Two rehab research groups have asked us for a powered exoskeleton for the right arm, worn by people who walk and sit with it. It should lift the arm at the shoulder and bend the elbow, with 20 Nm and 150°/s at each. We'd build about two a year. The load is 2 kg at the wrist cuff, which is the wearer's forearm plus something light. The shoulder should go from 45° behind the body to 125° forward, and the elbow from straight to 110° bent. The forearm has to turn 80° each way. That needn't be powered yet, but record the angle and leave a way in for a drive later. Swinging the arm out sideways by 90° is the wearer's own work; just don't block it.

It has to fit hips up to 330 mm wide, a forearm of 80 mm at the cuff, and shoulder-to-elbow lengths from 290 to 340 mm. Stiff arms must go in from the side, not through a ring. Total weight stays under 9 kg with battery, and as little as possible of it on the arm. When the wearer sits, nothing may stand out more than 130 mm behind the back, or people can't use a chair. It should run 15 minutes flat out without a wall socket. The free hand needs a stop it can slap with 200 N. Use is indoors and dry. The labs' chargers have a 5.5 x 2.1 mm plug, and their computers connect by USB-C.

Keep parts and outside work under about €12,000 a set. We have an ordinary prototype workshop: welding, printers of several kinds, lathes, sheet-metal and wood machines, mills and saws. Outside we can get castings, mouldings, forgings, rubber, coatings and circuit boards.

**Design reasoning**

**What 20 Nm has to lift**

The worst lift is the arm held straight out at full length. The wrist cuff is then 345 + 222 = 567 mm from the shoulder, and 2 kg there needs 19.6 N x 0.567 m = 11.1 Nm. The arm's own weight adds an estimated 5 Nm, so 20 Nm leaves a little for moving.

The same 20 Nm sets the structural load. At the upper-arm cuff, 118 mm from the shoulder axis with the arm set short, it is 170 N. At the forearm cuff, 90 mm from the elbow, it is 222 N.

**Motors on the back, not on the arm**

A motor with a reducer at each joint is the obvious layout. The motor I need weighs 0.36 kg. At the elbow of a long arm it would cost 0.36 x 9.81 x 0.345 = 1.2 Nm of the shoulder's torque before any reducer is added, and two compact 100:1 reducers would eat into the price. So both motors go on the back, and steel rope in flexible sheaths takes the pull to the arm. The price is friction in the sheaths.

At the back, a rope winch with even a 30 mm drum would need a gearbox good for 1,265 N x 0.015 m = 19 Nm once that friction is counted. A stock ball screw takes the force directly and makes a slim upright column. Two columns flank two motors, with toothed belts below, which keeps the pack flat.

**From motor to joint**

The rope turns a 70 mm pulley, so 20 Nm is 571 N. A 4 mm screw lead and 32:18 belt pulleys give 97.7:1 in all. The motor then needs 0.205 Nm before losses and 2,440 rpm at 150°/s. At 270 rpm/V and 22.2 V it runs to 6,000 rpm unloaded.

With sheath friction I estimate 845 N at the shoulder's nut and up to 1,265 N at the elbow's. Limits of 12 and 17 A allow about 920 and 1,300 N. The elbow's margin is thin. With the arm low, though, 1,030 N at its nut already makes 20 Nm, and 1,300 N would make 20 x 1,300 / 1,030 = 25 Nm. There the controller has to hold the nut to 1,030 N by its load cell.

The rope pulls 25 mm off the screw's axis, up to 1,265 x 0.025 = 32 Nm. Two carriages on a 9 mm rail take that moment off the nut. A lever under each screw passes a third of the thrust, 420 N, to a 500 N load cell, so the controller knows the rope force.

**One joint module, used twice**

Shoulder and elbow share housing, lid, pulley, bearings and encoder mount; the stop plates and the places of the stop pins differ. This halves the drawings and set-ups, which the price needs at two sets a year. The housings are milled aluminium, because they hold bearing seats and hardened stop pins. Two 50 x 62 x 6 bearings, 12 mm apart, carry the pulley. At the elbow the cuff's 222 N acts 71 mm beside their middle, which puts 222 x (71 + 6) / 12 = 1,420 N on the nearer one, on top of some 330 N from the ropes.

Both runs of rope end in one ferrule inside the pulley, so the drive doesn't rely on friction. A steel pin 38 mm from the axis ends the travel with 20 / 0.038 = 530 N on it. The shoulder uses 119 mm of nut travel and the elbow 76 mm, out of 150 mm free, so the joint stops act first.

**Carrying the arm from the hip**

Fixing the shoulder joint to the back plate would tie the arm to the trunk. Instead a strut stands on a ball joint at the right hip, takes the arm's weight to the belt, and follows the wearer. A vertical hinge behind the shoulder is there to let the arm swing out, but it stands too far from the wearer's own joint for the full 90° and has to move.

With the arm raised level and swung 70° outward, the 170 N acts 332 mm from the strut's axis: 56 Nm. A 15.9 x 3.2 mm aluminium tube has a section modulus of 342 mm³, so it sees about 165 MPa against some 275 at yield. The elbow's torque can add to that, so the combined stress, also under repeated loads, has to be worked out, and the strut needs a load test. The hinge's rod ends bolt to an aluminium yoke, since nylon would creep under their bolts.

The upper arm is two tubes sliding in clamped sleeves. A screw in a slot limits the 60 mm of adjustment.

**Turning the forearm without a ring**

A ring bearing round an 80 mm forearm would be over 100 mm across, and the hand would have to go through it. Instead two telescopic rods on the outer side carry the wrist cuff. Their ends lie 72 and 50 mm from the forearm's axis, and they run in curved grooves. Each rod turns a pulley, and two 1.2 mm ropes keep the pulleys in step, which leaves rotation as the only freedom. An encoder reads one idler. The rope turns that idler by friction alone, and by 186° x 46 / 22 = 389° over the whole range, so at each start the empty wrist cuff is first turned to one end stop to set the zero. Two sheath fittings are the way in for a later drive.

**How the pieces are made**

Moulds can't be paid back at two sets a year. Links, cuffs, brackets and covers are sintered nylon, which gives curved shapes without tooling. Belt and back plate are 5 mm ABS, cut from sheet and bent hot, with foam pads. The chassis is 3 mm aluminium sheet with one fold as the motor shelf. Joint pulleys, sheaves, idlers, the hip bush and the sheath ends are turned. Actuator blocks are milled, and their channels are sawn from extrusion.

Screws, guides, motors, bearings, rod ends, load cells, driver and battery are bought.

**Power, stop and leads**

The battery feeds a 15 A fuse, the main switch, a relay and the motor driver in turn. The stop button carries only the relay's coil and the pre-charge, so it cuts both drives whatever the controller does. It sits in a box on the belt's left wing. A relay contact that welds in use would defeat it, so a second relay has to go in series. There are no brakes, so a stopped arm can sink. Each motor needs a spring-applied brake of over 0.205 Nm that closes at the stop button or any loss of power, with a hand release; its room and current have to be worked out.

Four sheaths arch over to the shoulder and elbow. One thin lead chains the arm's three encoders, with slack at each joint and a loop for the length adjustment.

**Building and servicing it**

The actuators are built on the bench, bolted to the chassis and belted up. The chassis then goes onto the belt and back plate. The joint modules are closed with their ropes already swaged in the pulleys. Once the frame is on the hip, the ropes go through the sheaths, get their end stops at the nuts and are set to 300 N. The column covers slide off for this. Changing a rope means cutting off its stops and opening the joint module.

**Check against the brief**

- Torque and speed: to be tested. The motors have the speed, but the elbow has only about 3% of force in hand at the worst sheath bend. That sum must be redone for the stronger rope; a higher belt ratio can turn spare speed into force.
- Shoulder range: to be tested. The stops allow 55° back to 140° forward, but with the arm far back and the elbow bent, the forearm band can touch the strut unless the hinge turns inward a little.
- Elbow range: missed with the arm hanging. It bends to 125°, but the forearm cuff meets the belt at about 60° of bend. It straightens fully from 18° of shoulder lift, or with the arm swung out. Hip and hinge have no encoders, so the controller must assume their worst positions. The arm must slope outward from the shoulder, clear of belt and strut; how steeply has to be worked out, and it adds to the strut's load.
- Forearm rotation: met, 90° each way against 80°, with the angle recorded from the zero set at each start and two sheath fittings ready for a later drive.
- Outward swing: missed. The hinge allows 150°, but it stands 99 mm behind the wearer's shoulder and 50 mm outside it. At 90° the joint module ends 99 + 50 = 149 mm too far out. The strut would have to lean in by 17° to make up for that, and its ball joint gives 10° at most. The hinge's axis must pass through the wearer's shoulder, with the module clear of the back; how has to be worked out. The swing is then to be tested with sheaths fitted. They come taut before the hip's full outward lean.
- Fit: met. The belt is 366 mm wide inside its pads for hips of 330, the forearm band is 80 mm as asked, and the upper arm sets from 285 to 345 mm for 290 to 340. Its hard parts leave the body side open.
- 2 kg at the wrist: missed for repeated lifts. The plastic rod ends of the forearm rods are the weakest parts of the arm, and each lift bends their M4 studs with an estimated 430 MPa. That is ±215 MPa, where such a thread endures about ±70. Larger studs and rod ends have to be worked out, then tested.
- Mass: to be checked. It is 7.7 kg as drawn, which leaves 1.3 kg for the brakes, the second relay, the larger rod ends, the sloping arm, the moved hinge, and the stronger rope with all that grows with it.
- Depth behind the back: to be checked with the brakes and larger columns in. It is 113 mm as drawn, over the main switch. Walking and sitting are to be tried with wearers.
- Running time: met on energy, 100 Wh / 260 W = 23 minutes against 15. Motor heat is to be tested.
- 200 N slap: to be tested on the box.
- Charger and computer: the sockets match both. The charger must be one for 25.2 V; whether the labs' are is still to be asked.
- Indoor, dry use: met, as its vented covers need no sealing there.
- Cost: not costed. Parts and outside work have to be priced against the €12,000 before release. The shared module, stock screws and untooled nylon serve it.

Two more weak spots remain. The elbow rope's safety factor is 2,700 / 1,265 = 2.1 at worst, and it runs over sheaves of only 15 rope diameters, so it is a wearing part. A break drops the arm, so both joints need the factor of 5 usual for running rope, a breaking load of 5 x 1,265 N = 6.3 kN; sheaths, sheaves, joint modules and columns grow with it. The printed forearm wings see an estimated 30 MPa, so their fatigue and creep must be calculated, and they need a load test before anyone wears them.

The model that follows still lacks the brakes, the second relay, the stronger rope, the larger rod ends, the sloping arm and the moved hinge. All six hold up its release.

design.py (build123d, millimetres) builds the pieces and their assembly, and ends with product, the parts list, where each made piece names the folder of its shop programs. Its other words: bodies: what moves as one, the first standing still; joins: how the copies of a body hold; joints: a tree, each at 0 in the pose drawn; stops: copies that meet at the end of a range; loops: pins that close a linkage; couples: gears, screws, belts and cables; followers: pushed along until they touch; cables: drawn only; order: each copy with the way it comes from, and how far; show: about six seconds of the product at work; stands: false if it is held, hung or bolted down; mounted: what a wall, door or bench holds; slings: cloth or cord fast to two bodies; yearly: how many are made in a year; spec: the ratings, loads, sizes and flows of such a product; drives: what moves each axis; tools: tool points with their payload. Part 1 of 5:

FILE: design.py
"""Cable-driven right-arm exoskeleton: hip orthosis, back unit with two ball-screw actuators, strut, shoulder and elbow modules, forearm rotation module."""

import math
from collections import namedtuple
from functools import cache

from build123d import *


X, Y, Z = Vector(1, 0, 0), Vector(0, 1, 0), Vector(0, 0, 1)  # forward, to the wearer's left, up
SIDES = (1, -1)
CUT = Mode.SUBTRACT
CLEAR = {3: 3.4, 4: 4.5, 5: 5.5, 6: 6.6, 8: 9}  # clearance holes
PITCH = {3: 0.5, 4: 0.7, 5: 0.8, 6: 1, 8: 1.25}
RELIEF = {4: 1.6, 6: 1.6, 8: 2}  # behind a stud's thread
NUT = {3: (5.5, 2.4), 4: (7, 3.2), 5: (8, 4.7), 6: (10, 5.2)}  # across flats, height
PILOT = {2.2: 1.7, 2.9: 2.3}  # for thread-forming screws
PIN_PRESS, PIN_SLIP, PIVOT_SLIP = 3.98, 4.02, 4.03  # reamed, for dowels of 4
PRINT_PLAY, BOND_PLAY = 0.3, 0.02  # on the diameter: in a printed socket, and round a bearing set in retaining compound

# Skeleton
SHOULDER_Z, ELBOW_Z = 500, 215
SHOULDER_Y, ELBOW_Y = -264, -260  # middle planes of the two joint modules
SHOULDER_LEAN, ELBOW_LEAN = 17, 3
ROD_X, ROD_Y = 23, -255
FOREARM_Y = -205
HIP = Vector(-20, -221, 29)
HINGE = Vector(-99, -243, 522)  # middle of the shoulder hinge
HINGE_RANGE, SHOULDER_RANGE, ELBOW_RANGE, FOREARM_RANGE, ARM_EXTENSION = (-150, 30), (-55, 140), (-90, 35), (-90, 90), 60

# Transmission: 32:18, 4 mm lead and a 70 mm pulley give 97.74:1
DRUM_D, LEAD, TEETH, BELT_PITCH, ROPE_D, SHEATH_D = 70, 4, (32, 18), 3, 2, 5
ROPE_PER_DEGREE = math.pi * DRUM_D / 360

# Orthosis
SHELL_T, BELT_PAD_T, BACK_PAD_T = 5, 12, 20
BELT_BACK, BELT_FLAT, BELT_R, BELT_TIP, BELT_H = -150, 70, 130, 62, 126
BELT_SIDE = ((BELT_BACK - 1, 0), (BELT_TIP, 0, 48), (BELT_TIP, 104, 44), (-6, BELT_H, 60), (BELT_BACK - 1, BELT_H))
SPINE_HOLE_Z, SPINE_HOLE_D = 68, 40
PLATE_HALF, PLATE_FOOT, PLATE_BEND_Z, PLATE_BEND_R, PLATE_LEAN = 70, 20, 380, 60, 14
PLATE_WING = ((PLATE_HALF, 0), (PLATE_HALF, 20, 45), (152, 104, 90), (168, 180, 40), (78, 206, 40), (36, 174, 40))  # across, up the leaning part
BACK_PAD_FOOT, BACK_PAD_DROP = BELT_H + 2, 8
VENT_W, VENT_LOW, VENT_MID, VENT_TOP = 18, (285, 362), (370, 30), (38, 150)
CHASSIS_BOLTS = [(s * 40, z) for z in (40, 108, 250) for s in SIDES]
LIMITER_D, LIMITER_HOLE, WASHER_D, WASHER_T = 8, 8.2, 15, 1  # a flanged steel sleeve round each of these bolts takes its preload off the ABS
STAY_TOP, STAY_ANGLE, STAY_Z, STAY_T = (58, 215), 50, 111, 4
HIP_BOLTS = ((34, 30), (34, 8), (-27, 33), (-27, 10))  # along the belt and up, from the ball
HIP_PAD_T, HIP_SEAT, BUSH_D, BUSH_L, BUSH_FLANGE_D, BUSH_FLANGE = 8, 6, 12, 14.5, 19.05, 3
WAIST_BOLTS, WAIST_W, WAIST_TAIL = HIP_BOLTS[:2], 50, 25  # each half of the waist strap is bolted inside a wing
BOX_HALF, BOX_FOOT, BOX_TOP, BOX_OUT, BOX_LEAD_AT = 15, 20, 56, 30, (29, 9)  # the stop button's box, up from the waist strap's middle
BOX_ROOF, BOX_EAR, BOX_EAR_W, BOX_TAB = 5, (23, 46), 16, -19
WAIST_Z = HIP.Z + sum(up for _, up in WAIST_BOLTS) / 2
BOX_BOLTS = [*WAIST_BOLTS, *((WAIST_BOLTS[0][0] + s * BOX_EAR[0], WAIST_Z + BOX_EAR[1] - HIP.Z) for s in SIDES)]

# Strut and shoulder hinge; tubes are of inch stock
STRUT_D, STRUT_WALL, BEND_D, BEND_R, BEND_ARMS = 15.875, 3.175, 22, 32, (34, 44)
STRUT_PIN_Z, STRUT_PIN_L = 4, 26  # clocks the link on the strut
STRUT_KNEE, STRUT_TOP, STRUT_SLOPE, STRUT_FOOT = Vector(-158, -151, 182), 535, 45, 122
EYE_L, EYE_BALL_W = 36, 12  # M8 rod end, ISO 12240-4
PLUG_D, PLUG_L, PLUG_FLANGE, PLUG_STUD = 11.5, 18, 1.5, 14
PLUG_HOLE, PLUG_DEPTH = 11.7, PLUG_L + 1  # the strut's foot is drilled out for the plug and its glue
POST_D, POST_COLLAR, POST_L, POST_TAP = 12, 15, 40, 16
CAP_R, CAP_H, CAP_SCREW_Y, CAP_SEAT = 17, 37, 11.5, 6
POST_EYE_D, POST_EYE_Z = 25, 7  # the bracket's two closed eyes under the cap take the post's moment
LINK_CLAMP_X, LINK_CLAMP_Z, LINK_CLAMP_HALF = -16, (-44, -16), 8
YOKE_T, YOKE_W, YOKE_L, YOKE_SCREW_Z = 12.7, 19.05, 66, 10
LINK_HEAD_HALF = 15  # the link's walls beside the yoke take the shoulder's torque

# Joint module; its output lies toward +z, its tail toward -x
HALF, SPLIT, FLOOR, CAVITY_D = 10, -3.5, 3.3, 76
HEAD_X, HEAD_Y, TAIL, TAIL_TOP, TAIL_KINK, TAIL_FOOT = 37, 39, -95, 55, 44.5, 17
ENTRY_AIM, RETURN_AIM = 9, -3  # above the kink the tail faces along the drum's tangent, below it along the sheave's; a mounting bolt stands between the two runs
TAIL_CORNER, TAIL_HEEL = (TAIL + (y - TAIL_KINK) * math.tan(math.radians(aim)) for y, aim in ((TAIL_TOP, ENTRY_AIM), (TAIL_FOOT, RETURN_AIM)))
HOUSING = ((HEAD_X, -HEAD_Y, 9), (HEAD_X, HEAD_Y, 9), (-2, HEAD_Y, 25), (-24, TAIL_TOP, 20), (TAIL_CORNER, TAIL_TOP, 1), (TAIL, TAIL_KINK), (TAIL_HEEL, TAIL_FOOT, 2), (-66, TAIL_FOOT, 50), (-HEAD_X, -14, 30), (-HEAD_X, -HEAD_Y, 9))
RING_D, HUB_D, RING_W, RING_Z, LIP_D = 62, 50, 6, 3, 59.5  # bearing 6710
HUB_TOP, RECESS_D, RECESS_FLOOR, RIM_D, RIM_HALF, HUB_SHOULDER = 10.5, 32, -3, 73, 2.8, 53
GROOVE_W, PASSAGE_D, PASSAGE_TURN, THROAT_HALF, THROAT_END, LEAD_IN_R = 2.2, 4.4, -15, 2.3, 26, 5
CENTRE_D, CENTRE_DEPTH, FERRULE_FROM = 3, 1.5, 7
OUTPUT_R, OUTPUT_TAP, OUTPUT_T, OUTPUT_SEAT, OUTPUT_D, OUTPUT_BORE = 21, 9.2, 11.5, 9.3, 68, 27
DOWEL_D, DOWEL_HOLE, DOWEL_SEAT = 6, 6.1, 2.7  # a hollow dowel round each output screw keys the link and takes the screw's preload
STOP_PINS, STOP_PIN_L = ((174, 120), (214, 60)), 10  # shoulder, elbow: degrees round the housing, on the cross's circle
STOP_T, STOP_RING, STOP_EAR_R, STOP_EAR = 3.04, 54, 41.5, 30  # the plate under each link, whose two ears meet those pins
LID_SCREWS = [(a * 30, b * 33) for a in SIDES for b in SIDES]
MOUNTS = ((-72, 43.2), (-74, 24), (-24, 45.5), (-46, 7))
SHEAVE_PITCH, SHEAVE_D, SHEAVE_W, SHEAVE_BORE = 30, 32.5, 6, 5.5  # as large as the mounting bolts allow; on a wrapped bush 4 x 5.5 x 6
ENTRY_Z, ENTRY_WALL, ENTRY_TAP = 0.5, 11, 14
IDLER_AT, DOWEL_AT = (-53.7, 25.5), (-88.5, 23)
CROSS_R, CROSS_SPREAD, CROSS_TURN, CROSS_T = 38, 47, 77, 5.2
FITTING_D, FITTING_HEAD, FITTING_SHANK, FITTING_SOCKET, FITTING_SEAT, FITTING_BORE, FITTING_BELL = 8.5, 11, 12, 5.1, 8, 2.8, 3.7
ADJUSTER_SHANK, ADJUSTER_OUT = 20, 10  # set from 7 to 14 out
SENSOR_HOLES = [(a * 9, b * 5.5) for a in SIDES for b in SIDES]  # AS5047D adapter board, 28 x 22
SENSOR_HEADER, SENSOR_BOSS, CHIP_H, PCB_T, AIR_GAP, MAGNET_D, MAGNET_H = 15, 5.2, 1, 1.6, 1, 6, 3
HEADER, HEADER_PINS = (20.4, 5, 1.5), [(2.54 * (k - 3.5), s * 1.27) for k in range(8) for s in SIDES][1:]  # one pin is cut and its hole blanked, which keys the plug
PLUG_H, PLUG_EXIT, CLIP_T, CLIP_REACH, CLIP_WALL = 8, 6, 1, 6.5, 1  # the encoders' plugs, and the clips of their leads
SENSOR_Z = -RING_Z - RING_W - 0.5 - AIR_GAP  # top of the chip
CROSS_Z = SENSOR_Z - CHIP_H - PCB_T

# Upper arm; heights from the shoulder axis
ROD_D, ROD_WALL, ROD_TOP, ROD_L = 12.7, 1.587, -48, 137
ROD_BOLTS, ROD_BOLT_HOLE, ROD_BOLT_SEAT, ROD_NUT = (-58, -74), 4.1, 33.5, 12.5
SLEEVE_D, SLEEVE_WALL, SLEEVE_TOP, SLEEVE_L, SLIT_W, SLIT_L = 15.875, 1.5, -96, 75, 2.4, 50
CUFF_Z, CARRIER_H, CARRIER_SCREW_X, CARRIER_SEAT = -118, 20, 7.5, 6.5
ROD_SLOT_W, ROD_SLOT_TOP = 3.175, ROD_L + CUFF_Z - ROD_TOP  # a screw in each sleeve runs in it, and ends the arm's length both ways
BRACKET_T, BRACKET_SEAT, CHEEK_T, CHEEK_NUT = 10, 5.5, 8, 3
BRACKET_BLEND = 16  # the bracket's rear edge runs into its hinge arm on this radius
LEG_RIB_D = 12  # a rib on each leg of the shoulder link bridges the stop pins' track

# Cuffs: x across the limb, y toward the body, z along the limb
Cuff = namedtuple("Cuff", "centre radius start end width strap root tip first_rung", defaults=(0,))
ARM_CUFF = Cuff((0, 62), 58, -48, 48, 48, 31.75, ((18, 14.5, 20),), ((17, 117, 30),))
FOREARM_CUFF = Cuff((18, -2), 50, -35, 57, 48, 31.75, ((66.6, -19.4, 2), (14, -3, 3)), ((14, 45, 3),), 1)
LIMB_D, LIMB_Y, POST_CLEAR = 80, 16, 82  # the forearm turns about the head of its radius, so its middle lies inside the axis; the posts keep a circle about the axis free
WRIST_CUFF = Cuff((8, 2), 38, -25, 48, 44, 25, ((27, -16, 6), (14, -29, 12)), ((15, 36, 20),))
RAIL, RUNG_T, STRAP_T = 8, 2.6, 1.2
ROOT_D, ROOT_SHARE = 14, 0.03  # the forearm wings' rails deepen into a round bar, in place of their first rung
RUNGS = ((0, 0.12), (0.2, 0.34), (0.42, 0.58), (0.66, 0.8), (0.88, 1))  # shares of a wing's arc

# Forearm module; x from the elbow axis, y and z from the forearm's axis
ELBOW_ANCHOR, WRIST_ANCHOR = (68, -56, 45), (199, -45.5, 20.5)  # 72 and 50 from the axis, 131 apart
SMALL_EYE_L, SMALL_BALL_W, ROD_STUD, STUD_L = 22.5, 5, 9, 20  # M4 plastic rod end, on a steel stud
TUBE_D, TUBE_WALL, TUBE_END, PLUNGER_D, PLUNGER_END = 9.525, 1.5, 102.5, 6.35, 84
ROD_PLUG_D, ROD_PLUG_L, ROD_PLUG_FLANGE = 7.1, 12, 1.5
ROD_SLIDE, TUBE_BORE, KEEP_SCREW_L = 30, 7.2, 8  # a screw's head on the inner rod meets the step in the tube
LINER_D, LINER_L = TUBE_D + 0.4, 23  # PTFE, where a tube runs in its groove and pulley
FOREARM_ROPE_D, IDLER_PITCH, MIDDLE_PITCH, IDLER_RIM, IDLER_W, IDLER_BORE, IDLER_GROOVE = 1.2, 22, 16, 1.6, 5, 13 + BOND_PLAY, 1.4
CONE_FROM, CONE_TO, CONE_D, CONE_SKEW = 24, 38, 45, 2  # skewed so, both pulleys turn alike within 1.5 degrees
WHEEL_GAP, WHEEL_W, WHEEL_D, WHEEL_PITCH, WHEEL_BORE = 0.8, 6.5, 48, 46, 9 + BOND_PLAY
WHEEL_RING_W, WHEEL_HUB_D = 4, 13  # two 684 bearings side by side keep the ropes from cocking a pulley
WHEEL_HUB_L = 2 * WHEEL_RING_W
WHEEL_GROOVES, BARREL_D, BARREL_L, BARREL_R, BARREL_TURN = (1.6, 4.9), 4, 6, 22, 111  # both ropes end in one barrel, in the middle of the pulley's wrap
SHIELD_D, SHIELD_H, SHIELD_TAPER, SHIELD_T = 46, 5.5, 2.5, 1.5  # turns with its pulley, and closes the window in the cover
PEG_AT, PEG_HOLE, PEG_STEP, PEG_BARB = -12.5, 7, 2, 0.35
WINDOW_R, WINDOW_FLARE, WINDOW_LIP = 25, 16, 10
REAR_RUN, MIDDLE_AIM = ((-67.5, -80), (-74.5, 79)), -134  # y and z at which the ropes' straight runs would meet; the rear one leans, so that the crossing ones pass 2 apart
MIDDLE_WALL, MIDDLE_TAKE_UP, JACK_DEPTH, JACK_L = 7.4, 1.5, 4.2, 10  # a set screw pushes the middle idler's axle along its slot
ADAPTER_Y, ADAPTER_END = ELBOW_Y + HUB_TOP - FOREARM_Y, 79
ADAPTER_WAIST = 21  # keeps the adapter's edge off the elbow link at full bend
ADAPTER_BOLTS, ADAPTER_SEAT, ADAPTER_EAR = ((63, 18), (73, 10)), 6.5, 50
WING_BOLTS, WING_FOOT, WING_FOOT_T, WING_FOOT_SEAT, FOREARM_CUFF_X = ((63.5, 35), (72.5, 43.5)), 27, 14, 6, 90
BLOCK_REAR, BLOCK_FRONT, BLOCK_Y, BLOCK_POCKET = 57, 104, -70, (66, 5)
FOREARM_ENTRY, LEAD_HOLE_AT = (-73.3, 21.5), (-81, 8)
MAGNET_CAP_H, STAND_T, STAND_PADS = 6.2, 3.2, (((17.5, 17), (17.5, 24.5)), ((-25, -2), (-25, -9.5)))  # down and back from the encoder's chip
COVER_T, FOREARM_COVER, WRIST_COVER = 2, (55, 129, -92, -37, 58.5), (168, 243, -70, -28, 41)  # rear, front, outer face, rim, half height
GUIDE_X, GUIDE_T = 171, 4
WRIST_X, WRIST_HINGE, WRIST_KNUCKLE, BRIDGE_W, BRIDGE_Y = 222, (31, -25), 14, 20, (-33, -39)
WRIST_SCREW_Z, WRIST_BASE_T, WING_SEAT = 14, 5, 17.3

# Back unit
STANDOFF_D, STANDOFF_L, SCREW_Y, MOTOR_X, MOTOR_Y, COLUMN_H = 7.1, 14, 84, -198, 27.5, 254
CHANNEL_W, CHANNEL_H, CHANNEL_T, DECK, WEB = 47.625, 31.75, 3.175, 20, -26
BLOCK_HALF, BLOCK_OUT, FOOT_TOP, TUNNEL_HALF, TUNNEL_TOP, HEAD_T = 20.6, 26, 47, 11, 38.5, 10
ROPE_Y, ROPE_X, END_PULLEY_Z, PULLEY_SLOT = 20, (-SHEAVE_PITCH / 2, SHEAVE_PITCH / 2), 41, 6.7
PULLEY_POCKET = ((15.3, 30), (11, 24.3))  # half length and floor of its two steps; the lower one keeps the rope in the groove
CELL_ARM, PIVOT_ARM, PIVOT_Z, PIVOT_L = 15, 7.5, 34, 30  # either side of the screw: the load cell takes a third of its force
LEVER_ENDS, LEVER_W, LEVER_H, LUG_W, LUG_TOP = (-14, 20.2), 21.7, 10.5, 8, 37.8
CELL_STUD, CELL_SEAT, CELL_SEAT_W, KNOCK_D = 9, 44, 11, 3  # each pressed pin has a hole behind it for a punch
THRUST_D, THRUST_W, FLOAT_D, FLOAT_W, JOURNAL_D, SCREW_D = 17, 9, 19, 6, 6, 10
KEEPER_T, KEEPER_SCREWS, KEEPER_TAP = 2.28, [(a * 9, b * 7) for a in SIDES for b in SIDES], 6.6
FLANGE_SCREWS = ((-19, 33), (-19, COLUMN_H - HEAD_T / 2), (-5, COLUMN_H - HEAD_T / 2))  # y, z
NOTCH_HALF, NOTCH_Y, NOTCH_R, BLOCK_TAP, EAR_TAP = 11.3, -14.7, 3.3, 8.5, 10  # rail and carriages run into both blocks
PILLAR_AT, PILLAR_D, PILLAR_HOLE, PILLAR_SEAT = (16.5, 12.2), 6, 6.1, 3  # props the blocks apart beside the ropes
RAIL_FOOT, RAIL_L, RAIL_H, RAIL_SEAT, CARRIAGE_Y = 28, 224, 6.5, 3, WEB + 10  # 9 mm miniature guide
RAIL_HOLES = [RAIL_FOOT + 12 + 20 * k for k in range(11)]
RAIL_SCREWS = RAIL_HOLES[::2]
CARRIAGE_L, CARRIAGE_Z, CARRIAGE_HOLES = 28.9, (-2.5, 26.5), [(a * 7.5, b * 5) for b in SIDES for a in SIDES]  # two in a row take the rope's moment
CARRIAGE_SCREWS = [(x, middle + z) for middle, used in zip(CARRIAGE_Z, (CARRIAGE_HOLES, CARRIAGE_HOLES[2:])) for x, z in used]  # the upper carriage's top holes lie behind the nut's thread
NUT_D, NUT_L, NOSE_D, NOSE_L, LEG_T, LEG_HALF, LEG_FOOT, RIB_T = 21, 25, 18, 8, 5, 18.5, -12, 3.5
PAD_FOOT, RIB_END = -2, -4  # below the pad only the leg and its ribs go on, clear of the end pulley
NIPPLE_D, NIPPLE_L, NIPPLE_POCKET, POCKET_W, ROPE_SLOT = 5.5, 8, (7, 26), 7.2, 2.381  # a stop is swaged on each rope end, and bears on its end of the pocket
PAD_FACE, POCKET_FLOOR, PAD_OUT, PAD_IN, ACCESS_D = ROPE_Y + 3, ROPE_Y - 3, -23, -3, 6.2
RETAINER_T, RETAINER_SCREWS, RETAINER_TAP = 1.21, ((-19.5, 2.5), (-19.5, 29.5)), 6
NUT_Z = (158, 110)  # shoulder, elbow; free from 60 to 210, so the joints' stops always come first
COLUMN_SCREWS, COVER_SCREWS, COVER_SCREW_Y = [(s * 3.4, 21) for s in SIDES], (110, 215), -22
TONGUE_HALF, BELT_TAKE_UP = 7.2, 1  # a column's tongue slides out between the lock nuts; each actuator shifts outward to tension its belt
FOOT_SCREWS, FOOT_TAP, FOOT_SEAT = [(s * 17, ROPE_Y) for s in SIDES], 6, 3
PULLEY_Z, PULLEY_H, PULLEY_SET_Z, PULLEY_RECESS, BELT_W = 5.5, 13.7, 10.6, 5, 6
MOTOR_D, MOTOR_L, MOTOR_SHAFT, MOTOR_FLAT, MOTOR_PCD, MOTOR_HOLE = 50, 55, 5, 0.5, 30, 4.1
SHEET_T, SHELF_END, SHELF_HALF, CHASSIS_HALF, CHASSIS_STEP = 3.04, -224, 54, 85, 27
CHASSIS_X, MOTOR_Z = BELT_BACK - SHELL_T - WASHER_T - STANDOFF_L, DECK + SHEET_T
SCREW_X = CHASSIS_X - CHANNEL_W / 2
MOTOR_SENSOR_Z = MOTOR_Z + MOTOR_L + MAGNET_H - 0.5 + AIR_GAP
SHELF_SCREWS, SHELF_SCREW_Z = (-49, 0, 49), 80
BATTERY, BATTERY_AT, BATTERY_PAD_T = (44, 42, 138), (31, 169), 2
XT60, XT60_POLES, XT60_AT, XT60_SEAT = (15.6, 8, 16), (-3.6, 3.6), (2, 17), 7  # the pack's keyed plug
HOLDER_SCREWS = [(BATTERY_AT[0], BATTERY_AT[1] + s * 76) for s in SIDES]
BOARD, BOARD_AT, BOARD_HOLES, BOARD_GAPS = (50, 140), (-28, 170), [(a * 21, b * 65) for a in SIDES for b in SIDES], (5, 18)
SOCKETS = {"supply": (-19, 50), "driver": (19, 51), "arm": (19, 25), "stop": (19, 7), "relay": (19, -5), "shoulder cell": (-11, -52), "elbow cell": (11, -52), "fan": (0, -63)}  # on the controller board
SIGNAL_X, SIGNAL_Y, SIGNAL_TOP, SIGNAL_PLUG = 21.5, (33, -19, -33), 10, (5, 12, 5.5)  # on the driver: serial link, shoulder and elbow motor encoders
RESISTOR_AT, RESISTOR_EARS, FUSE_AT, RELAY_AT, SMALL_EAR = (-30, 270), (-18, 18), (38, 270), (13.5, 270), 16
RELAY, RELAY_TABS, TAB_L = (23, 15.5, 26), ((-7.5, 0), (0, 0), (7.5, -4.5), (7.5, 4.5)), 8  # two for the contact, two for the coil
HOOD_REAR, HOOD_HALF, HOOD_TOP, HOOD_EDGE = -238, 68, 286, 9
CHARGE_AT, USB_AT, SWITCH_AT, FAN_AT, FAN_HOLES = (16, 226), (38, 226), (-17, 205), (0, 60), [(a * 20, b * 20) for a in SIDES for b in SIDES]
GROMMET_Z, GROMMET_X, GROMMET_D, LEAD_D = 262, -190, 7, 3
STRUT_TIE_Z, CLAMPED_SCREWS = (300, 440), {0: 180, 2: 90, 5: 180, 6: 90}  # which of the crosses' screws hold a lead, and how its clamp is turned
STOP_GROMMET_Z, STOP_GROMMET_X, STOP_GROMMET_D, STOP_LEAD_D, LEAD_CLIPS = 266, -184, 10, 6, ((-40, 79), (-120, 86))


# Places
def frame(origin, z=Z, x=None):
    return Location(Plane(origin=origin, z_dir=z, x_dir=x))


def spot(place, *point):
    return (place * Pos(*point)).position


def way(place, *direction):
    return spot(place, *direction) - place.position


def up(place):
    return way(place, 0, 0, 1)


def polar(r, angle, centre=(0, 0)):
    return centre[0] + r * math.cos(math.radians(angle)), centre[1] + r * math.sin(math.radians(angle))


def on_belt(side, run, z):
    """On the belt's outer face, z outward; run is measured forward from where the curve meets the straight wing."""
    turn = min(run, 0) / BELT_R
    normal = Vector(math.sin(turn), side * math.cos(turn), 0)
    return frame(Vector(BELT_BACK + BELT_R + max(run, 0), side * BELT_FLAT, z) + normal * BELT_R, normal, Z.cross(normal))


FLIP = Rot(180, 0, 0)
STAY_RUN = -math.radians(90 - STAY_ANGLE) * BELT_R
STAY_FEET = [on_belt(s, STAY_RUN, STAY_Z) for s in SIDES]
HIP_FRAME = frame(HIP, -Y, X)
HIP_FEET = [on_belt(-1, run, HIP.Z + up) for run, up in HIP_BOLTS]
BOX_FEET = [on_belt(1, run, HIP.Z + up) for run, up in BOX_BOLTS]
STOP_BOX = on_belt(1, WAIST_BOLTS[0][0], WAIST_Z)
BOX_BUTTON, BOX_LEAD = frame((0, BOX_TOP, BOX_OUT / 2), Y, X), frame((BOX_HALF, *BOX_LEAD_AT), X)
PLATE_PIVOT = Vector(BELT_BACK + PLATE_BEND_R, 0, PLATE_BEND_Z)

FOOT_WAY = Vector(-math.cos(math.radians(STRUT_SLOPE)), 0, math.sin(math.radians(STRUT_SLOPE)))
STRUT_ANKLE = HIP + FOOT_WAY * STRUT_FOOT
SHIN_WAY = (STRUT_KNEE - STRUT_ANKLE).normalized()
UPPER_BEND = frame(STRUT_KNEE, Z, Z * SHIN_WAY.Z - SHIN_WAY)
LOWER_BEND = frame(STRUT_ANKLE, SHIN_WAY, SHIN_WAY * FOOT_WAY.dot(SHIN_WAY) - FOOT_WAY)
STRUT_PATH = (Vector(STRUT_KNEE.X, STRUT_KNEE.Y, STRUT_TOP), STRUT_KNEE, STRUT_ANKLE, HIP + FOOT_WAY * (EYE_L + PLUG_FLANGE))
STRUT_MOUTH = frame(STRUT_PATH[-1], -FOOT_WAY)
LINK_SPAN = Vector(HINGE.X - STRUT_KNEE.X, HINGE.Y - STRUT_KNEE.Y, 0)
STRUT_LINK = frame((STRUT_KNEE.X, STRUT_KNEE.Y, HINGE.Z), Z, LINK_SPAN)
STRUT_PIN = frame((0, 0, STRUT_PIN_Z), Y)
LINK_FACE, EYE_Z = LINK_SPAN.length - EYE_L, (POST_L + EYE_BALL_W) / 2
EYES = [frame(HIP, -Y, FOOT_WAY), *(frame(HINGE + Z * s * EYE_Z, Z * s, -LINK_SPAN) for s in SIDES)]

SHOULDER_OUT, ELBOW_OUT = frame((0, SHOULDER_Y, SHOULDER_Z), -Y, X), frame((0, ELBOW_Y, ELBOW_Z), Y, -Z)
OUTPUTS = [SHOULDER_OUT, ELBOW_OUT]
MODULES = [SHOULDER_OUT * Rot(0, 0, -SHOULDER_LEAN), ELBOW_OUT * Rot(0, 0, -ELBOW_LEAN)]
ELBOW_LINK = frame((0, ELBOW_Y, ELBOW_Z), -Y, X)
OUTPUT_SCREWS = [polar(OUTPUT_R, 45 + 90 * k) for k in range(4)]
CROSS_ANGLES = [half + 90 + s * CROSS_SPREAD for half in (0, 180) for s in SIDES]
CROSS_SCREWS = [polar(CROSS_R, a + CROSS_TURN) for a in CROSS_ANGLES]
CROSS = Rot(0, 0, CROSS_TURN)
ENTRIES = [frame(centre + aim.cross(Z) * (d / 2) + aim * aim.dot(Vector(TAIL, TAIL_KINK) - centre) + Z * ENTRY_Z, aim)  # in line with the tangents of drum and sheave
           for centre, d, aim in ((Vector(), DRUM_D, Vector(*polar(1, 180 - ENTRY_AIM))), (Vector(*IDLER_AT), SHEAVE_PITCH, Vector(*polar(1, 180 - RETURN_AIM))))]
PASSAGE = Rot(0, 0, PASSAGE_TURN)
ARM = Pos(0, ROD_Y, SHOULDER_Z)
CUFF = ARM * Pos(0, 0, CUFF_Z)
SHOULDER_LINK_CLAMP, ELBOW_LINK_CLAMP = frame((0, -67, SHOULDER_Y - ROD_Y - 9.5), -Z, -Y), frame((-54.5, 58, HALF + CHEEK_T / 2), -X, -Y)  # for the encoders' lead
TURNED_OVER = [Pos(), Rot(0, 180, 0)]

FOREARM = Pos(0, FOREARM_Y, ELBOW_Z)
FOREARM_BAND, WRIST_BAND = frame((FOREARM_CUFF_X, 0, 0), -X, Z), frame((WRIST_X, 0, 0), -X, Z)


def anchors(side, turn=0):
    """Ball centres of the upper (1) or lower (-1) rod with the wrist turned."""
    elbow, wrist = (Vector(x, y, side * z) for x, y, z in (ELBOW_ANCHOR, WRIST_ANCHOR))
    return elbow, wrist.rotate(Axis.X, turn)


def rod_way(side, turn=0):
    elbow, wrist = anchors(side, turn)
    return (wrist - elbow).normalized()


def upright(near, square_to):
    return (near - square_to * near.dot(square_to)).normalized()


def cone(side):
    """z along the axis of the cone that a rod sweeps, x toward the rod at rest."""
    first, middle, last = (rod_way(side, turn) for turn in (FOREARM_RANGE[0], 0, FOREARM_RANGE[1]))
    axis = (middle - first).cross(last - middle).normalized()
    axis *= math.copysign(1, axis.X)
    axis = axis.rotate(Axis((0, 0, 0), upright(middle, axis)), -side * CONE_SKEW)
    return frame(anchors(side)[0], axis, upright(middle, axis))


def in_plane(place, y, z):
    """The point of the place's xy plane that has this y and z."""
    return Vector(place.position.X - up(place).dot(Vector(place.position.X, y, z) - place.position) / up(place).X, y, z)


def tangent_turn(place, d, point, side):
    """Where a line from a point touches a circle on the place's z, in degrees."""
    p = spot(place.inverse(), *point)
    return math.degrees(math.atan2(p.Y, p.X) + side * math.acos(d / 2 / math.hypot(p.X, p.Y)))


def inscribed(corner, a, b, d, out, x):
    """The place of an idler that lies in the plane of both its runs, which lead from a and b toward a corner."""
    u, v = (a - corner).normalized(), (b - corner).normalized()
    axis = u.cross(v).normalized() * math.copysign(1, u.cross(v).dot(out))
    middle = corner + (u + v).normalized() * (d / 2 / math.sin(math.radians(u.get_angle(v)) / 2))
    return frame(middle - axis * (IDLER_W / 2), axis, upright(x, axis))


CONES = [cone(s) for s in SIDES]
RODS = [frame(anchors(s)[0], rod_way(s)) for s in SIDES]
PLUNGERS = [frame(anchors(s)[1], -rod_way(s)) for s in SIDES]
BALLS = [*(frame(anchors(s)[0], upright(Z * s, way(c, 0, 0, 1))) for s, c in zip(SIDES, CONES)), *(frame(anchors(s)[1], Vector(-5, ELBOW_ANCHOR[1], s * ELBOW_ANCHOR[2])) for s in SIDES)]
SMALL_EYES = [frame(r.position, upright(way(b, 0, 0, 1), way(r, 0, 0, 1)), way(r, 0, 0, 1)) for r, b in zip(RODS + PLUNGERS, BALLS)]
WHEELS = [c * Pos(0, 0, CONE_TO + WHEEL_GAP) for c in CONES]
BARRELS = [w * Rot(0, 0, -s * BARREL_TURN) * Pos(BARREL_R, 0, WHEEL_W / 2) for w, s in zip(WHEELS, SIDES)]
REAR_GROOVES, FRONT_GROOVES = ([w * Pos(0, 0, z) for w in WHEELS] for z in WHEEL_GROOVES)
CORNERS, MIDDLE_CORNER = [in_plane(g, *at) for g, at in zip(REAR_GROOVES, REAR_RUN)], in_plane(FRONT_GROOVES[0], MIDDLE_AIM, 0)
CROSSING_TURNS = [tangent_turn(g, WHEEL_PITCH, corner, -s) for g, corner, s in zip(REAR_GROOVES, CORNERS, SIDES)]
MIDDLE_TURNS = [tangent_turn(g, WHEEL_PITCH, MIDDLE_CORNER, s) for g, s in zip(FRONT_GROOVES, SIDES)]
CROSSING_ENDS, MIDDLE_ENDS = ([spot(g, *polar(WHEEL_PITCH / 2, a), 0) for g, a in zip(*pair)] for pair in ((REAR_GROOVES, CROSSING_TURNS), (FRONT_GROOVES, MIDDLE_TURNS)))
FOREARM_IDLERS = [*(inscribed(CORNERS[k], CROSSING_ENDS[k], CORNERS[1 - k], IDLER_PITCH, -Y, -Z) for k in (1, 0)), inscribed(MIDDLE_CORNER, *MIDDLE_ENDS, MIDDLE_PITCH, X, -Y)]
MIDDLE_SEAT = FOREARM_IDLERS[2] * Pos(0, 0, -2 * WHEEL_GAP)
JACK = MIDDLE_SEAT * frame((-2 - JACK_L, 0, -JACK_DEPTH), -X)
FOREARM_ENTRIES = [frame((BLOCK_REAR, FOREARM_ENTRY[0], s * FOREARM_ENTRY[1]), -X) for s in SIDES]
ADAPTER_FEET, WING_FEET = ([frame((x, ADAPTER_Y, s * z), Y, X) for s in SIDES for x, z in bolts] for bolts in (ADAPTER_BOLTS, WING_BOLTS))
FOREARM_SENSOR = FOREARM_IDLERS[0] * Pos(0, 0, IDLER_W + MAGNET_CAP_H + 0.5 + AIR_GAP) * FLIP
LEAD_HOLE = frame((BLOCK_REAR, *LEAD_HOLE_AT), -X)

ACTUATORS = [Pos(SCREW_X, SCREW_Y, 0), Pos(SCREW_X, -SCREW_Y, 0) * Rot(0, 0, 180)]  # left: shoulder, right: elbow
NUTS = [a * Pos(0, 0, z) for a, z in zip(ACTUATORS, NUT_Z)]
MOTORS = [Pos(MOTOR_X, s * MOTOR_Y, 0) for s in SIDES]
MOTOR_SCREWS = [polar(MOTOR_PCD / 2, 45 + 90 * k) for k in range(4)]
BELT_SPAN = math.hypot(SCREW_X - MOTOR_X, SCREW_Y - MOTOR_Y)
BELTS = [frame(a.position + Z * (PULLEY_Z + 1.5), Z, m.position - a.position) for a, m in zip(ACTUATORS, MOTORS)]
END_PULLEY = frame((0, ROPE_Y - SHEAVE_W / 2, END_PULLEY_Z), Y)
SHEAVES = [*(m * Pos(*IDLER_AT, -SHEAVE_W / 2) for m in MODULES), *(a * END_PULLEY for a in ACTUATORS)]
IDLERS = [FOREARM * p for p in FOREARM_IDLERS]
MOTOR_SENSORS = [frame((MOTOR_X, s * MOTOR_Y, MOTOR_SENSOR_Z), -Z, X * s) for s in SIDES]
SENSORS = [*(m * CROSS * Pos(0, 0, SENSOR_Z) for m in MODULES), *MOTOR_SENSORS, FOREARM * FOREARM_SENSOR]


def on_chassis(y, z, back=0):
    """On the chassis's rear face, z pointing back and y up."""
    return frame((CHASSIS_X - back, y, z), -X, -Y)


def on_hood(y, z, into=0):
    return frame((HOOD_REAR + into, y, z), -X, -Y)


DRIVER = on_chassis(*BOARD_AT, BOARD_GAPS[0])
CONTROLLER = on_chassis(*BOARD_AT, sum(BOARD_GAPS) + PCB_T)
HOOD_SCREWS = [(s * (SCREW_Y + COVER_SCREW_Y), z) for z in COVER_SCREWS for s in SIDES]
GROMMET = frame((GROMMET_X, -HOOD_HALF, GROMMET_Z), -Y)
STOP_GROMMET = frame((STOP_GROMMET_X, HOOD_HALF, STOP_GROMMET_Z), Y)
BATTERY_SOCKET = frame((XT60_AT[0], BATTERY[2] / 2 - XT60_SEAT, XT60_AT[1]), Y, X)
BATTERY_PLUG = on_chassis(*BATTERY_AT, BATTERY_PAD_T) * BATTERY_SOCKET


# Features
def outline(*corners):
    """A face through (x, y) or (x, y, corner radius)."""
    points, bends = [Vector(*c[:2]) for c in corners], []
    for k, (p, c) in enumerate(zip(points, corners)):
        a, b, r = (points[k - 1] - p).normalized(), (points[(k + 1) % len(points)] - p).normalized(), c[2] if len(c) > 2 else 0
        half = math.radians(a.get_angle(b)) / 2
        bends.append((p + a * (r / math.tan(half)), p + (a + b).normalized() * (r / math.sin(half) - r), p + b * (r / math.tan(half))) if r else (p, None, p))
    edges = []
    for (first, middle, last), following in zip(bends, bends[1:] + bends[:1]):
        edges += [Edge.make_three_point_arc(first, middle, last)] if middle is not None else []
        edges += [Edge.make_line(last, following[0])] if (last - following[0]).length > 1e-6 else []
    face = Face(Wire(edges))
    return face if face.normal_at().Z > 0 else -face


def box_face(x0, x1, y0, y1, r=0):
    return outline((x0, y0, r), (x1, y0, r), (x1, y1, r), (x0, y1, r))


def both_sides(corners):
    return [*corners, *((-c[0], *c[1:]) for c in reversed(corners))]


def prism(face, start, end, plane=Plane.XY, mode=Mode.ADD, edge=0):
    """Extrudes a face of that plane from start to end, with its rims rounded by edge."""
    solid = Solid.extrude(face.moved(Pos(0, 0, min(start, end))), Z * abs(end - start))
    if edge:
        rims = solid.edges().group_by(Axis.Z)
        solid = solid.fillet(edge, rims[0] + rims[-1])
    add(solid.moved(Location(plane)), mode=mode)


def disc(d, x=0, y=0):
    return Face(Wire.make_circle(d / 2, Plane((x, y, 0))))


def slot(a, b, width):
    a, b = Vector(*a), Vector(*b)
    along = (b - a).normalized() * (width / 2)
    across = Z.cross(along)
    return outline(*((p.X, p.Y, width / 2) for p in (a - along - across, b + along - across, b + along + across, a - along + across)))


def hexagon(flats):
    return outline(*(polar(flats / math.sqrt(3), 60 * k) for k in range(6)))


def turned(profile, place=Pos(), mode=Mode.ADD):
    """Revolves (radius, height) corners about the place's z."""
    add(Solid.revolve(outline(*profile).moved(Location(Plane.XZ)), 360, Axis.Z).moved(place), mode=mode)


def boss(d, start, end, place=Pos(), mode=Mode.ADD):
    add(Solid.make_cylinder(d / 2, abs(end - start), Plane((0, 0, min(start, end)))).moved(place), mode=mode)


def bore(d, start, end, place=Pos()):
    boss(d, start, end, place, CUT)


def block(x0, x1, y0, y1, z0, z1, mode=Mode.ADD):
    prism(box_face(x0, x1, y0, y1), z0, z1, mode=mode)


def drilled(d, depth, place, thread=0, thread_depth=0):
    """A blind hole into -z, with its drill point; a thread stands at its major diameter."""
    point = d / 2 / math.tan(math.radians(59))
    mouth = [(thread / 2, 0), (thread / 2, -thread_depth), (d / 2, -thread_depth)] if thread else [(d / 2, 0)]
    turned([(0, 0), *mouth, (d / 2, -depth), (0, -depth - point)], place, CUT)


def tap_depth(d, depth):
    return depth + 3 * PITCH[d]


def tapped(d, depth, place):
    drilled(round(d - PITCH[d], 1), tap_depth(d, depth), place, d, depth)


def nut_pocket(d, start, end, place):
    prism(hexagon(NUT[d][0] + 0.3), start, end, Plane(place), CUT)


def insert_hole(d, length, place):
    """For a heat-set insert, with room for the screw's tip below it."""
    bore(d + 1, 0, -length, place)
    bore(d + 0.4, -length, -length - 2, place)


def ring(d, hole, start, end, edge=0.3):
    r, h = d / 2, hole / 2
    turned([(h + edge, start), (r - edge, start), (r, start + edge), (r, end - edge), (r - edge, end), (h + edge, end), (h, end - edge), (h, start + edge)])


SIDE_VIEW = Plane.XZ  # x forward, y up, extruded toward -y
END_VIEW = Plane.YZ  # x to the left, y up, extruded forward


# Orthosis
def belt_plan(inner, outer):
    """A band that follows the belt, between two distances from its outer face."""
    half, back = BELT_FLAT + BELT_R, BELT_BACK
    edge = lambda d: [(BELT_TIP + 1, half + d), (back - d, half + d, BELT_R + d), (back - d, -half - d, BELT_R + d), (BELT_TIP + 1, -half - d)]
    return outline(*edge(outer), *reversed(edge(inner)))


def make_hip_belt():
    with BuildPart() as belt:
        prism(belt_plan(-SHELL_T, 0), 0, BELT_H)
        prism(outline(*BELT_SIDE), -250, 250, SIDE_VIEW, Mode.INTERSECT)
        for place in STAY_FEET + HIP_FEET + BOX_FEET:
            bore(CLEAR[5], 1, -SHELL_T - 1, place)
        for y, z in CHASSIS_BOLTS[:4]:
            bore(LIMITER_HOLE, 0, SHELL_T, frame((BELT_BACK, y, z), X))
    return belt.part


def make_belt_pad():
    with BuildPart() as pad:
        prism(belt_plan(-SHELL_T - BELT_PAD_T, -SHELL_T), 0, BELT_H)
        prism(outline(*BELT_SIDE), -250, 250, SIDE_VIEW, Mode.INTERSECT)
        bore(SPINE_HOLE_D, 0, SHELL_T + BELT_PAD_T, frame((BELT_BACK, 0, SPINE_HOLE_Z), X))
    return pad.part


LEANING = Plane(Pos(PLATE_PIVOT) * Rot(0, PLATE_LEAN, 0) * Pos(-PLATE_BEND_R, 0, 0) * Location(END_VIEW))


def plate_wing(drop=0):
    return both_sides([(y, up - drop * (up > 150), *r) for y, up, *r in PLATE_WING])


def leaning_sheet(rear, front, foot, drop=0):
    """Upright part, bend and flared wing, between two distances from the back plate's front face."""
    prism(box_face(-PLATE_HALF, PLATE_HALF, foot, PLATE_BEND_Z), BELT_BACK + rear, BELT_BACK + front, END_VIEW)
    section = box_face(BELT_BACK + rear, BELT_BACK + front, -PLATE_HALF, PLATE_HALF).moved(Pos(0, 0, PLATE_BEND_Z))
    add(Solid.revolve(section, PLATE_LEAN, Axis(PLATE_PIVOT, Y)))
    prism(outline(*plate_wing(drop)), rear, front, LEANING)


PLATE_HOLES = [*((LIMITER_HOLE, p) for p in CHASSIS_BOLTS), *((CLEAR[5], (s * STAY_TOP[0], STAY_TOP[1])) for s in SIDES)]


def make_back_plate():
    half = VENT_W / 2
    with BuildPart() as plate:
        leaning_sheet(-SHELL_T, 0, PLATE_FOOT)
        prism(box_face(-half, half, *VENT_LOW, half), BELT_BACK - SHELL_T, BELT_BACK, END_VIEW, CUT)
        prism(box_face(-half, half, VENT_MID[0], PLATE_BEND_Z + 25, half), BELT_BACK - SHELL_T, BELT_BACK + 10, END_VIEW, CUT)
        for low, high in ((-half, VENT_MID[1]), VENT_TOP):
            prism(box_face(-half, half, low, high, half), -SHELL_T - 1, 1, LEANING, CUT)
        for d, (y, z) in PLATE_HOLES:
            bore(d, 0, -SHELL_T, frame((BELT_BACK, y, z), X))
    return plate.part


def make_back_pad():
    with BuildPart() as pad:
        leaning_sheet(0, BACK_PAD_T, BACK_PAD_FOOT, BACK_PAD_DROP)
    return pad.part


@cache
def make_left_stay():
    rear, (y, z), foot = BELT_BACK - SHELL_T, STAY_TOP, STAY_FEET[0]
    width, top, reach, knee = 26, z - 10, PLATE_HALF + 28, BELT_H + 4 - STAY_Z
    with BuildPart() as stay:
        prism(outline((y - 10, top, 8), (reach, top), (reach - 22, z + 10, 12), (y - 10, z + 10, 8)), rear - STAY_T, rear, END_VIEW)
        prism(outline((-width / 2, -11, 10), (width / 2, -11, 10), (width / 2, knee), (-width / 2, knee)), 0, STAY_T, Plane(foot))
        upper = [(rear - out, along, top) for out, along in ((0, reach - width), (0, reach), (STAY_T, reach), (STAY_T, reach - width))]
        lower = [spot(foot, along, knee, out) for out, along in ((0, width / 2), (0, -width / 2), (STAY_T, -width / 2), (STAY_T, width / 2))]
        add(Solid.make_loft([Wire.make_polygon(upper), Wire.make_polygon(lower)], ruled=True))
        bore(CLEAR[5], 0, STAY_T, foot)
        bore(CLEAR[5], 0, STAY_T, frame((rear, y, z), -X))
    return stay.part


def make_right_stay():
    return mirror(make_left_stay(), Plane.XZ)


def make_hip_bracket():
    seat, base, inverse = -EYE_BALL_W / 2, HIP.Y + BELT_FLAT + BELT_R, HIP_FRAME.inverse()
    ears = outline((-39, 46, 10), (-16, 46, 10), (-13, 17, 6), (19, 15, 6), (23, 42, 10), (45, 42, 10), (45, -2, 12), (14, -24, 14), (-12, -24, 14), (-39, -2, 12))
    with BuildPart() as bracket:
        prism(ears, base - 12, base + HIP_PAD_T + 1)
        prism(belt_plan(0, HIP_PAD_T), 0, BELT_H, Plane(inverse), Mode.INTERSECT)
        outer = [face for face in bracket.faces() if face.normal_at().Z > 0.9]
        chamfer([e for face in outer for e in face.edges() if sum(e in other.edges() for other in outer) == 1], 1.5)
        turned([(0, base + 1), (21, base + 1), (21, base + HIP_PAD_T + 0.1), (14, base + HIP_PAD_T + 1.5, 10), (9.5, seat - 0.5, 2), (0, seat - 0.5)])
        bore(BUSH_D + PRINT_PLAY, seat, base - 1)
        bore(BUSH_FLANGE_D + PRINT_PLAY, seat - BUSH_L + BUSH_FLANGE, base - 1)
        for place in HIP_FEET:
            bore(CLEAR[5], -1, HIP_SEAT, inverse * place)
            bore(10.2, HIP_SEAT, HIP_PAD_T + 2, inverse * place)
    return bracket.part


def waist_strap():
    """One half, as it lies open: from its bolts between shell and pad, round the wing's tip and back along the pad. Worn, the halves lap in front"""
    shell, pad, start = BELT_FLAT + BELT_R - SHELL_T, SHELL_T + BELT_PAD_T, BOX_FEET[0].position.X - 14
    along_pad = lambda d: [(BELT_BACK + d, BELT_FLAT + BELT_R - d, BELT_R - d), (BELT_BACK + d, WAIST_TAIL)]
    outer = [(start, shell), (BELT_TIP + STRAP_T, shell, STRAP_T), (BELT_TIP + STRAP_T, shell - BELT_PAD_T - STRAP_T, STRAP_T), *along_pad(pad + STRAP_T)]
    inner = [(start, shell - STRAP_T), (BELT_TIP, shell - STRAP_T), (BELT_TIP, shell - BELT_PAD_T), *along_pad(pad)]
    with BuildPart() as band:
        prism(outline(*outer, *reversed(inner)), -WAIST_W / 2, WAIST_W / 2)
        for place in BOX_FEET[:2]:
            bore(CLEAR[5], 0, -SHELL_T - 2, Pos(0, 0, -WAIST_Z) * place)
    return band.part


def make_stop_box():  # on the belt's left wing, under the free hand; two ears beside the button hold it against a slap of 200 N, and the belt closes its back
    inner, (x, y) = BOX_HALF - COVER_T, BOX_EAR
    with BuildPart() as case:
        prism(box_face(-BOX_HALF, BOX_HALF, BOX_FOOT, BOX_TOP, 2), 0, BOX_OUT)
        fillet(case.edges().group_by(Axis.Z)[-1], 1.5)
        prism(outline((-BOX_HALF, BOX_FOOT + 4), (-BOX_HALF, BOX_TAB, 8), (BOX_HALF, BOX_TAB, 8), (BOX_HALF, BOX_FOOT + 4)), 0, HIP_SEAT)
        prism(slot((-x, y), (x, y), BOX_EAR_W), 0, HIP_SEAT)
        prism(outline(*both_sides([(BOX_HALF + 2.5, HIP_SEAT), (BOX_HALF, HIP_SEAT + 2.5)])), -y - BOX_EAR_W / 2, -y + BOX_EAR_W / 2, SIDE_VIEW)
        for s in SIDES:
            prism(outline((BOX_TAB + 10, HIP_SEAT), (BOX_FOOT + 1, HIP_SEAT), (BOX_FOOT + 1, BOX_OUT - 6)), s * (BOX_HALF - 5), s * (BOX_HALF - 2), END_VIEW)
        block(-inner, inner, BOX_FOOT + COVER_T, BOX_TOP - BOX_ROOF, 0, BOX_OUT - COVER_T, CUT)
        bore(16.2, 1, -BOX_ROOF - 1, BOX_BUTTON)
        bore(STOP_GROMMET_D, 1, -COVER_T - 1, BOX_LEAD)
        for place in BOX_FEET:
            bore(CLEAR[5], 0, HIP_SEAT, STOP_BOX.inverse() * place)
    return case.part

def make_hip_bush():  # takes the ball's bolt, so that this clamps metal on metal
    r, flange = BUSH_D / 2, BUSH_FLANGE_D / 2
    with BuildPart() as piece:
        turned([(4, 0), (flange, 0), (flange, BUSH_FLANGE), (r, BUSH_FLANGE), (r, BUSH_L - 0.3), (r - 0.3, BUSH_L), (4, BUSH_L)])
    return piece.part


# Strut
def tube(d, wall, length):
    with BuildPart() as piece:
        with BuildSketch():
            Circle(d / 2)
            Circle(d / 2 - wall, mode=CUT)
        extrude(amount=length)
    return piece.part


def bent_tube(points, d, hole):
    with BuildPart() as piece:
        with BuildLine() as path:
            FilletPolyline(*points, radius=BEND_R)
        with BuildSketch(Plane(points[0], z_dir=points[1] - points[0])):
            Circle(d / 2)
            Circle(hole / 2, mode=CUT)
        sweep(path=path.line)
    return piece.part


def make_strut_tube():
    """One tube from the hip to the link, bent in two planes."""
    with BuildPart() as strut:
        add(bent_tube(STRUT_PATH, STRUT_D, STRUT_D - 2 * STRUT_WALL))
        bore(4, -STRUT_D, STRUT_D, STRUT_LINK * STRUT_PIN)
        drilled(PLUG_HOLE, PLUG_DEPTH, STRUT_MOUTH)
    return strut.part


def strut_bend(angle):
    """A length of hose over a bend, where the strut can knock the orthosis."""
    out = Vector(math.sin(math.radians(angle)), 0, -math.cos(math.radians(angle)))
    return bent_tube((Z * BEND_ARMS[0], Vector(), out * BEND_ARMS[1]), BEND_D, 16)


def make_upper_bend():
    return strut_bend(Z.get_angle(SHIN_WAY))


def make_lower_bend():
    return strut_bend(SHIN_WAY.get_angle(FOOT_WAY))


def stud(d, length):
    """Profile of a threaded stud on z = 0, from its relief to its tip."""
    relief, root = RELIEF[d], d / 2 - 0.7 * PITCH[d]
    return [(root, 0), (root, relief), (d / 2, relief), (d / 2, length - 0.7 * PITCH[d]), (root, length)]


def make_strut_plug():  # is bonded into the strut, and carries a rod end on its stud
    r, end = PLUG_D / 2, -PLUG_FLANGE - PLUG_L
    with BuildPart() as plug:
        turned([(0, end), (r - 0.5, end), (r, end + 0.5), (r, -PLUG_FLANGE), (STRUT_D / 2, -PLUG_FLANGE), (STRUT_D / 2, 0), *stud(8, PLUG_STUD), (0, PLUG_STUD)])
    return plug.part


def make_strut_link():
    socket, low, high = STRUT_TOP - HINGE.Z, -53, EYE_Z + 11
    web = outline((-25, low, 8), (10, low, 6), (24, -26, 30), (LINK_FACE - 8, -26), (LINK_FACE - 8, high - 1), (36, high - 1, 60), (-25, 8, 12))
    with BuildPart() as link:
        prism(web, -LINK_CLAMP_HALF - 2, LINK_CLAMP_HALF + 2, SIDE_VIEW, edge=4)
        prism(disc(28), low + 1, socket + 6, edge=3)
        prism(outline((LINK_FACE - 26, -LINK_HEAD_HALF, 11), (LINK_FACE, -LINK_HEAD_HALF, 2.5), (LINK_FACE, LINK_HEAD_HALF, 2.5), (LINK_FACE - 26, LINK_HEAD_HALF, 11)), -high, high, edge=2)
        for s in SIDES:
            prism(outline((17, -14, 4), (LINK_FACE - 28, -17, 4), (LINK_FACE - 28, 27, 4), (17, 16, 4)), s * 3, s * 12, SIDE_VIEW, CUT)
        prism(slot((28, -7), (36, -8), 7), -4, 4, SIDE_VIEW, CUT)
        r = (STRUT_D + PRINT_PLAY) / 2
        turned([(0, socket), (r, socket), (r, low + 2), (r + 1, low + 1), (r + 1, low - 1), (0, low - 1)], mode=CUT)
        block(-26, 0, -0.75, 0.75, low - 1, -4, CUT)
        bore(4 + PRINT_PLAY, -15, 15, STRUT_PIN)
        for z in LINK_CLAMP_Z:
            place = frame((LINK_CLAMP_X, 0, z), -Y, X)
            bore(CLEAR[5], -15, 15, place)
            bore(10.2, LINK_CLAMP_HALF, 15, place)
            nut_pocket(5, -LINK_CLAMP_HALF + 1, -15, place)
        floor, half, end = LINK_FACE - YOKE_T, (YOKE_W + PRINT_PLAY) / 2, YOKE_L / 2 + PRINT_PLAY
        block(floor, LINK_FACE, -half, half, -end, end, CUT)  # for the yoke
        for s in SIDES:
            bore(13.6, 0, -8.5, frame((floor, 0, s * EYE_Z), X))
            insert_hole(4, 8, frame((floor, 0, s * YOKE_SCREW_Z), X))
    return link.part


YOKE_HOLES = [(CLEAR[d], frame((0, 0, s * z), X)) for d, z in ((8, EYE_Z), (4, YOKE_SCREW_Z)) for s in SIDES]


def make_hinge_yoke():  # both rod ends are bolted to it, so that the shoulder's torque goes from metal to metal
    with BuildPart() as yoke:
        block(-YOKE_T, 0, -YOKE_W / 2, YOKE_W / 2, -YOKE_L / 2, YOKE_L / 2)
        for d, place in YOKE_HOLES:
            bore(d, 0, -YOKE_T, place)
    return yoke.part


def make_hinge_post():
    """Goes up through the bracket's eyes, which stand on its collar."""
    r, end = POST_D / 2, POST_L / 2
    with BuildPart() as post:
        turned([(4, -end), (POST_COLLAR / 2, -end), (POST_COLLAR / 2, -CAP_H / 2), (r, -CAP_H / 2), (r, end - 0.5), (r - 0.5, end), (4, end),
                (4, end - POST_TAP), (3.4, end - POST_TAP), (3.4, POST_TAP - end), (4, POST_TAP - end)])
    return post.part


def make_hinge_cap():
    with BuildPart() as cap:
        prism(disc(2 * CAP_R), -CAP_H / 2, CAP_H / 2, edge=3)
        block(-0.5, CAP_R, -CAP_R, CAP_R, -CAP_H, CAP_H, CUT)
        bore(POST_D, -CAP_H, CAP_H)
        for s in SIDES:
            bore(POST_EYE_D + 0.6, s * (POST_EYE_Z - 0.3), s * CAP_H)
            bore(CLEAR[4], 0, CAP_SEAT, frame((0, s * CAP_SCREW_Y, 0), -X))
            bore(8, CAP_SEAT, CAP_R, frame((0, s * CAP_SCREW_Y, 0), -X))
    return cap.part


def make_shoulder_bracket():
    lean, hinge = Plane(Rot(0, 0, -SHOULDER_LEAN)), Plane(SHOULDER_OUT.inverse() * Pos(HINGE))
    face = SHOULDER_Y + HALF - HINGE.Y
    with BuildPart() as bracket:
        prism(outline((-82, 58, 8), (-24, 58, 40), (17, 44, 2), (15, 36), (-38, 0), (-38, -10, 2), (-48, -10, 3), (-62, -16, 6), (-82, -18, 4), (-99, 11.5), (-88, 15.5, BRACKET_BLEND)), -HALF, -HALF - BRACKET_T, lean, edge=1)
        prism(outline((0.5, -CAP_R), (12, -CAP_R, 3), (14, face + 0.5), (34, face + 0.5), (34, face + BRACKET_T - 1.5), (13, CAP_R, 8), (0.5, CAP_R)), -CAP_H / 2, CAP_H / 2, hinge)
        block(-110, -50, -30, HINGE.Z - CAP_H / 2 - SHOULDER_Z, -40, 0, CUT)
        bore(81, 0, -30)
        for (x, y), d in ((LID_SCREWS[2], 9.5), (CROSS_SCREWS[1], 13.5), (CROSS_SCREWS[0], 13.5)):
            bore(d, 0, -30, Location(lean) * Pos(x, y))
        for s in SIDES:
            boss(POST_EYE_D, s * POST_EYE_Z, s * CAP_H / 2, Location(hinge))
        bore(POST_D + BOND_PLAY, -CAP_H, CAP_H, Location(hinge))
        for s in SIDES:
            insert_hole(4, 8, Location(hinge) * frame((0.5, s * CAP_SCREW_Y, 0), -X))
        for x, y in MOUNTS:
            bore(CLEAR[4], 0, -HALF - BRACKET_SEAT, Location(lean) * Pos(x, y))
            bore(8.2, -HALF - BRACKET_SEAT, -40, Location(lean) * Pos(x, y))
    return bracket.part


# Joint module
@cache
def rope_room():
    """Three windows onto the pulley."""
    wall = TAIL + ENTRY_WALL
    with BuildSketch() as room:
        Circle(CAVITY_D / 2)
        with Locations(IDLER_AT):
            Circle(SHEAVE_D / 2 + 0.7)
        add(outline((wall, TAIL_TOP - 2.6, 2.5), (wall, 35.5, 2.5), (-60, 30), (-41, 18), (-36, -8), (0, 0), (4, 37.2)))
        for window in (box_face(20, HEAD_X + 8, -18, 18), box_face(-7, 14, 20, HEAD_Y + 12), box_face(-15, 15, -HEAD_Y - 8, -20)):
            add(window)
    return room.sketch.face()


SPARE_HOLES, SPARE_D, SPARE_DEPTH = CROSS_SCREWS + [(x, -y) for x, y in CROSS_SCREWS[1:]], 2.5, 3.5
STOP_HOLES = [polar(CROSS_R, a) for pair in STOP_PINS for a in pair]
BLIND_HOLES = [p for p in SPARE_HOLES if all(math.dist(p, q) > 1 for q in STOP_HOLES)] + [(-89.5, 33), (-33, 43)]


def bearing_seat(face, place=Pos()):
    """Seat for a joint bearing, with its lead-in at that face and a lip outside."""
    r, floor = RING_D / 2, RING_Z + RING_W
    turned([(0, face), (r + 0.3, face), (r, face + 0.3), (r, floor), (LIP_D / 2, floor), (LIP_D / 2, HALF), (0, HALF)], place, CUT)


def make_joint_housing():
    with BuildPart() as housing:
        prism(outline(*HOUSING), SPLIT, HALF)
        prism(rope_room(), SPLIT, FLOOR, mode=CUT)
        bearing_seat(FLOOR)
        for points, d in ((LID_SCREWS, 4), (MOUNTS, CLEAR[4]), ((IDLER_AT, DOWEL_AT, *STOP_HOLES), PIN_PRESS)):
            for x, y in points:
                bore(d, SPLIT, HALF, Pos(x, y))
        for x, y in BLIND_HOLES:
            drilled(SPARE_D, SPARE_DEPTH, Pos(x, y, HALF))
        for place in ENTRIES:
            tapped(6, ENTRY_TAP, place)
    return housing.part


def make_joint_lid():
    with BuildPart() as lid:
        prism(outline(*HOUSING), -HALF, SPLIT)
        bearing_seat(-SPLIT, FLIP)
        for points, d in (([*LID_SCREWS, *MOUNTS], CLEAR[4]), (SPARE_HOLES, 3), ((IDLER_AT, DOWEL_AT), PIN_SLIP)):
            for x, y in points:
                bore(d, -HALF, SPLIT, Pos(x, y))
    return lid.part


HUB_FOOT, HUB_SEAT, MAGNET_HOLE, MAGNET_SEAT = -RING_Z - RING_W, HUB_D + 0.01, MAGNET_D + 0.2, MAGNET_H - 0.5
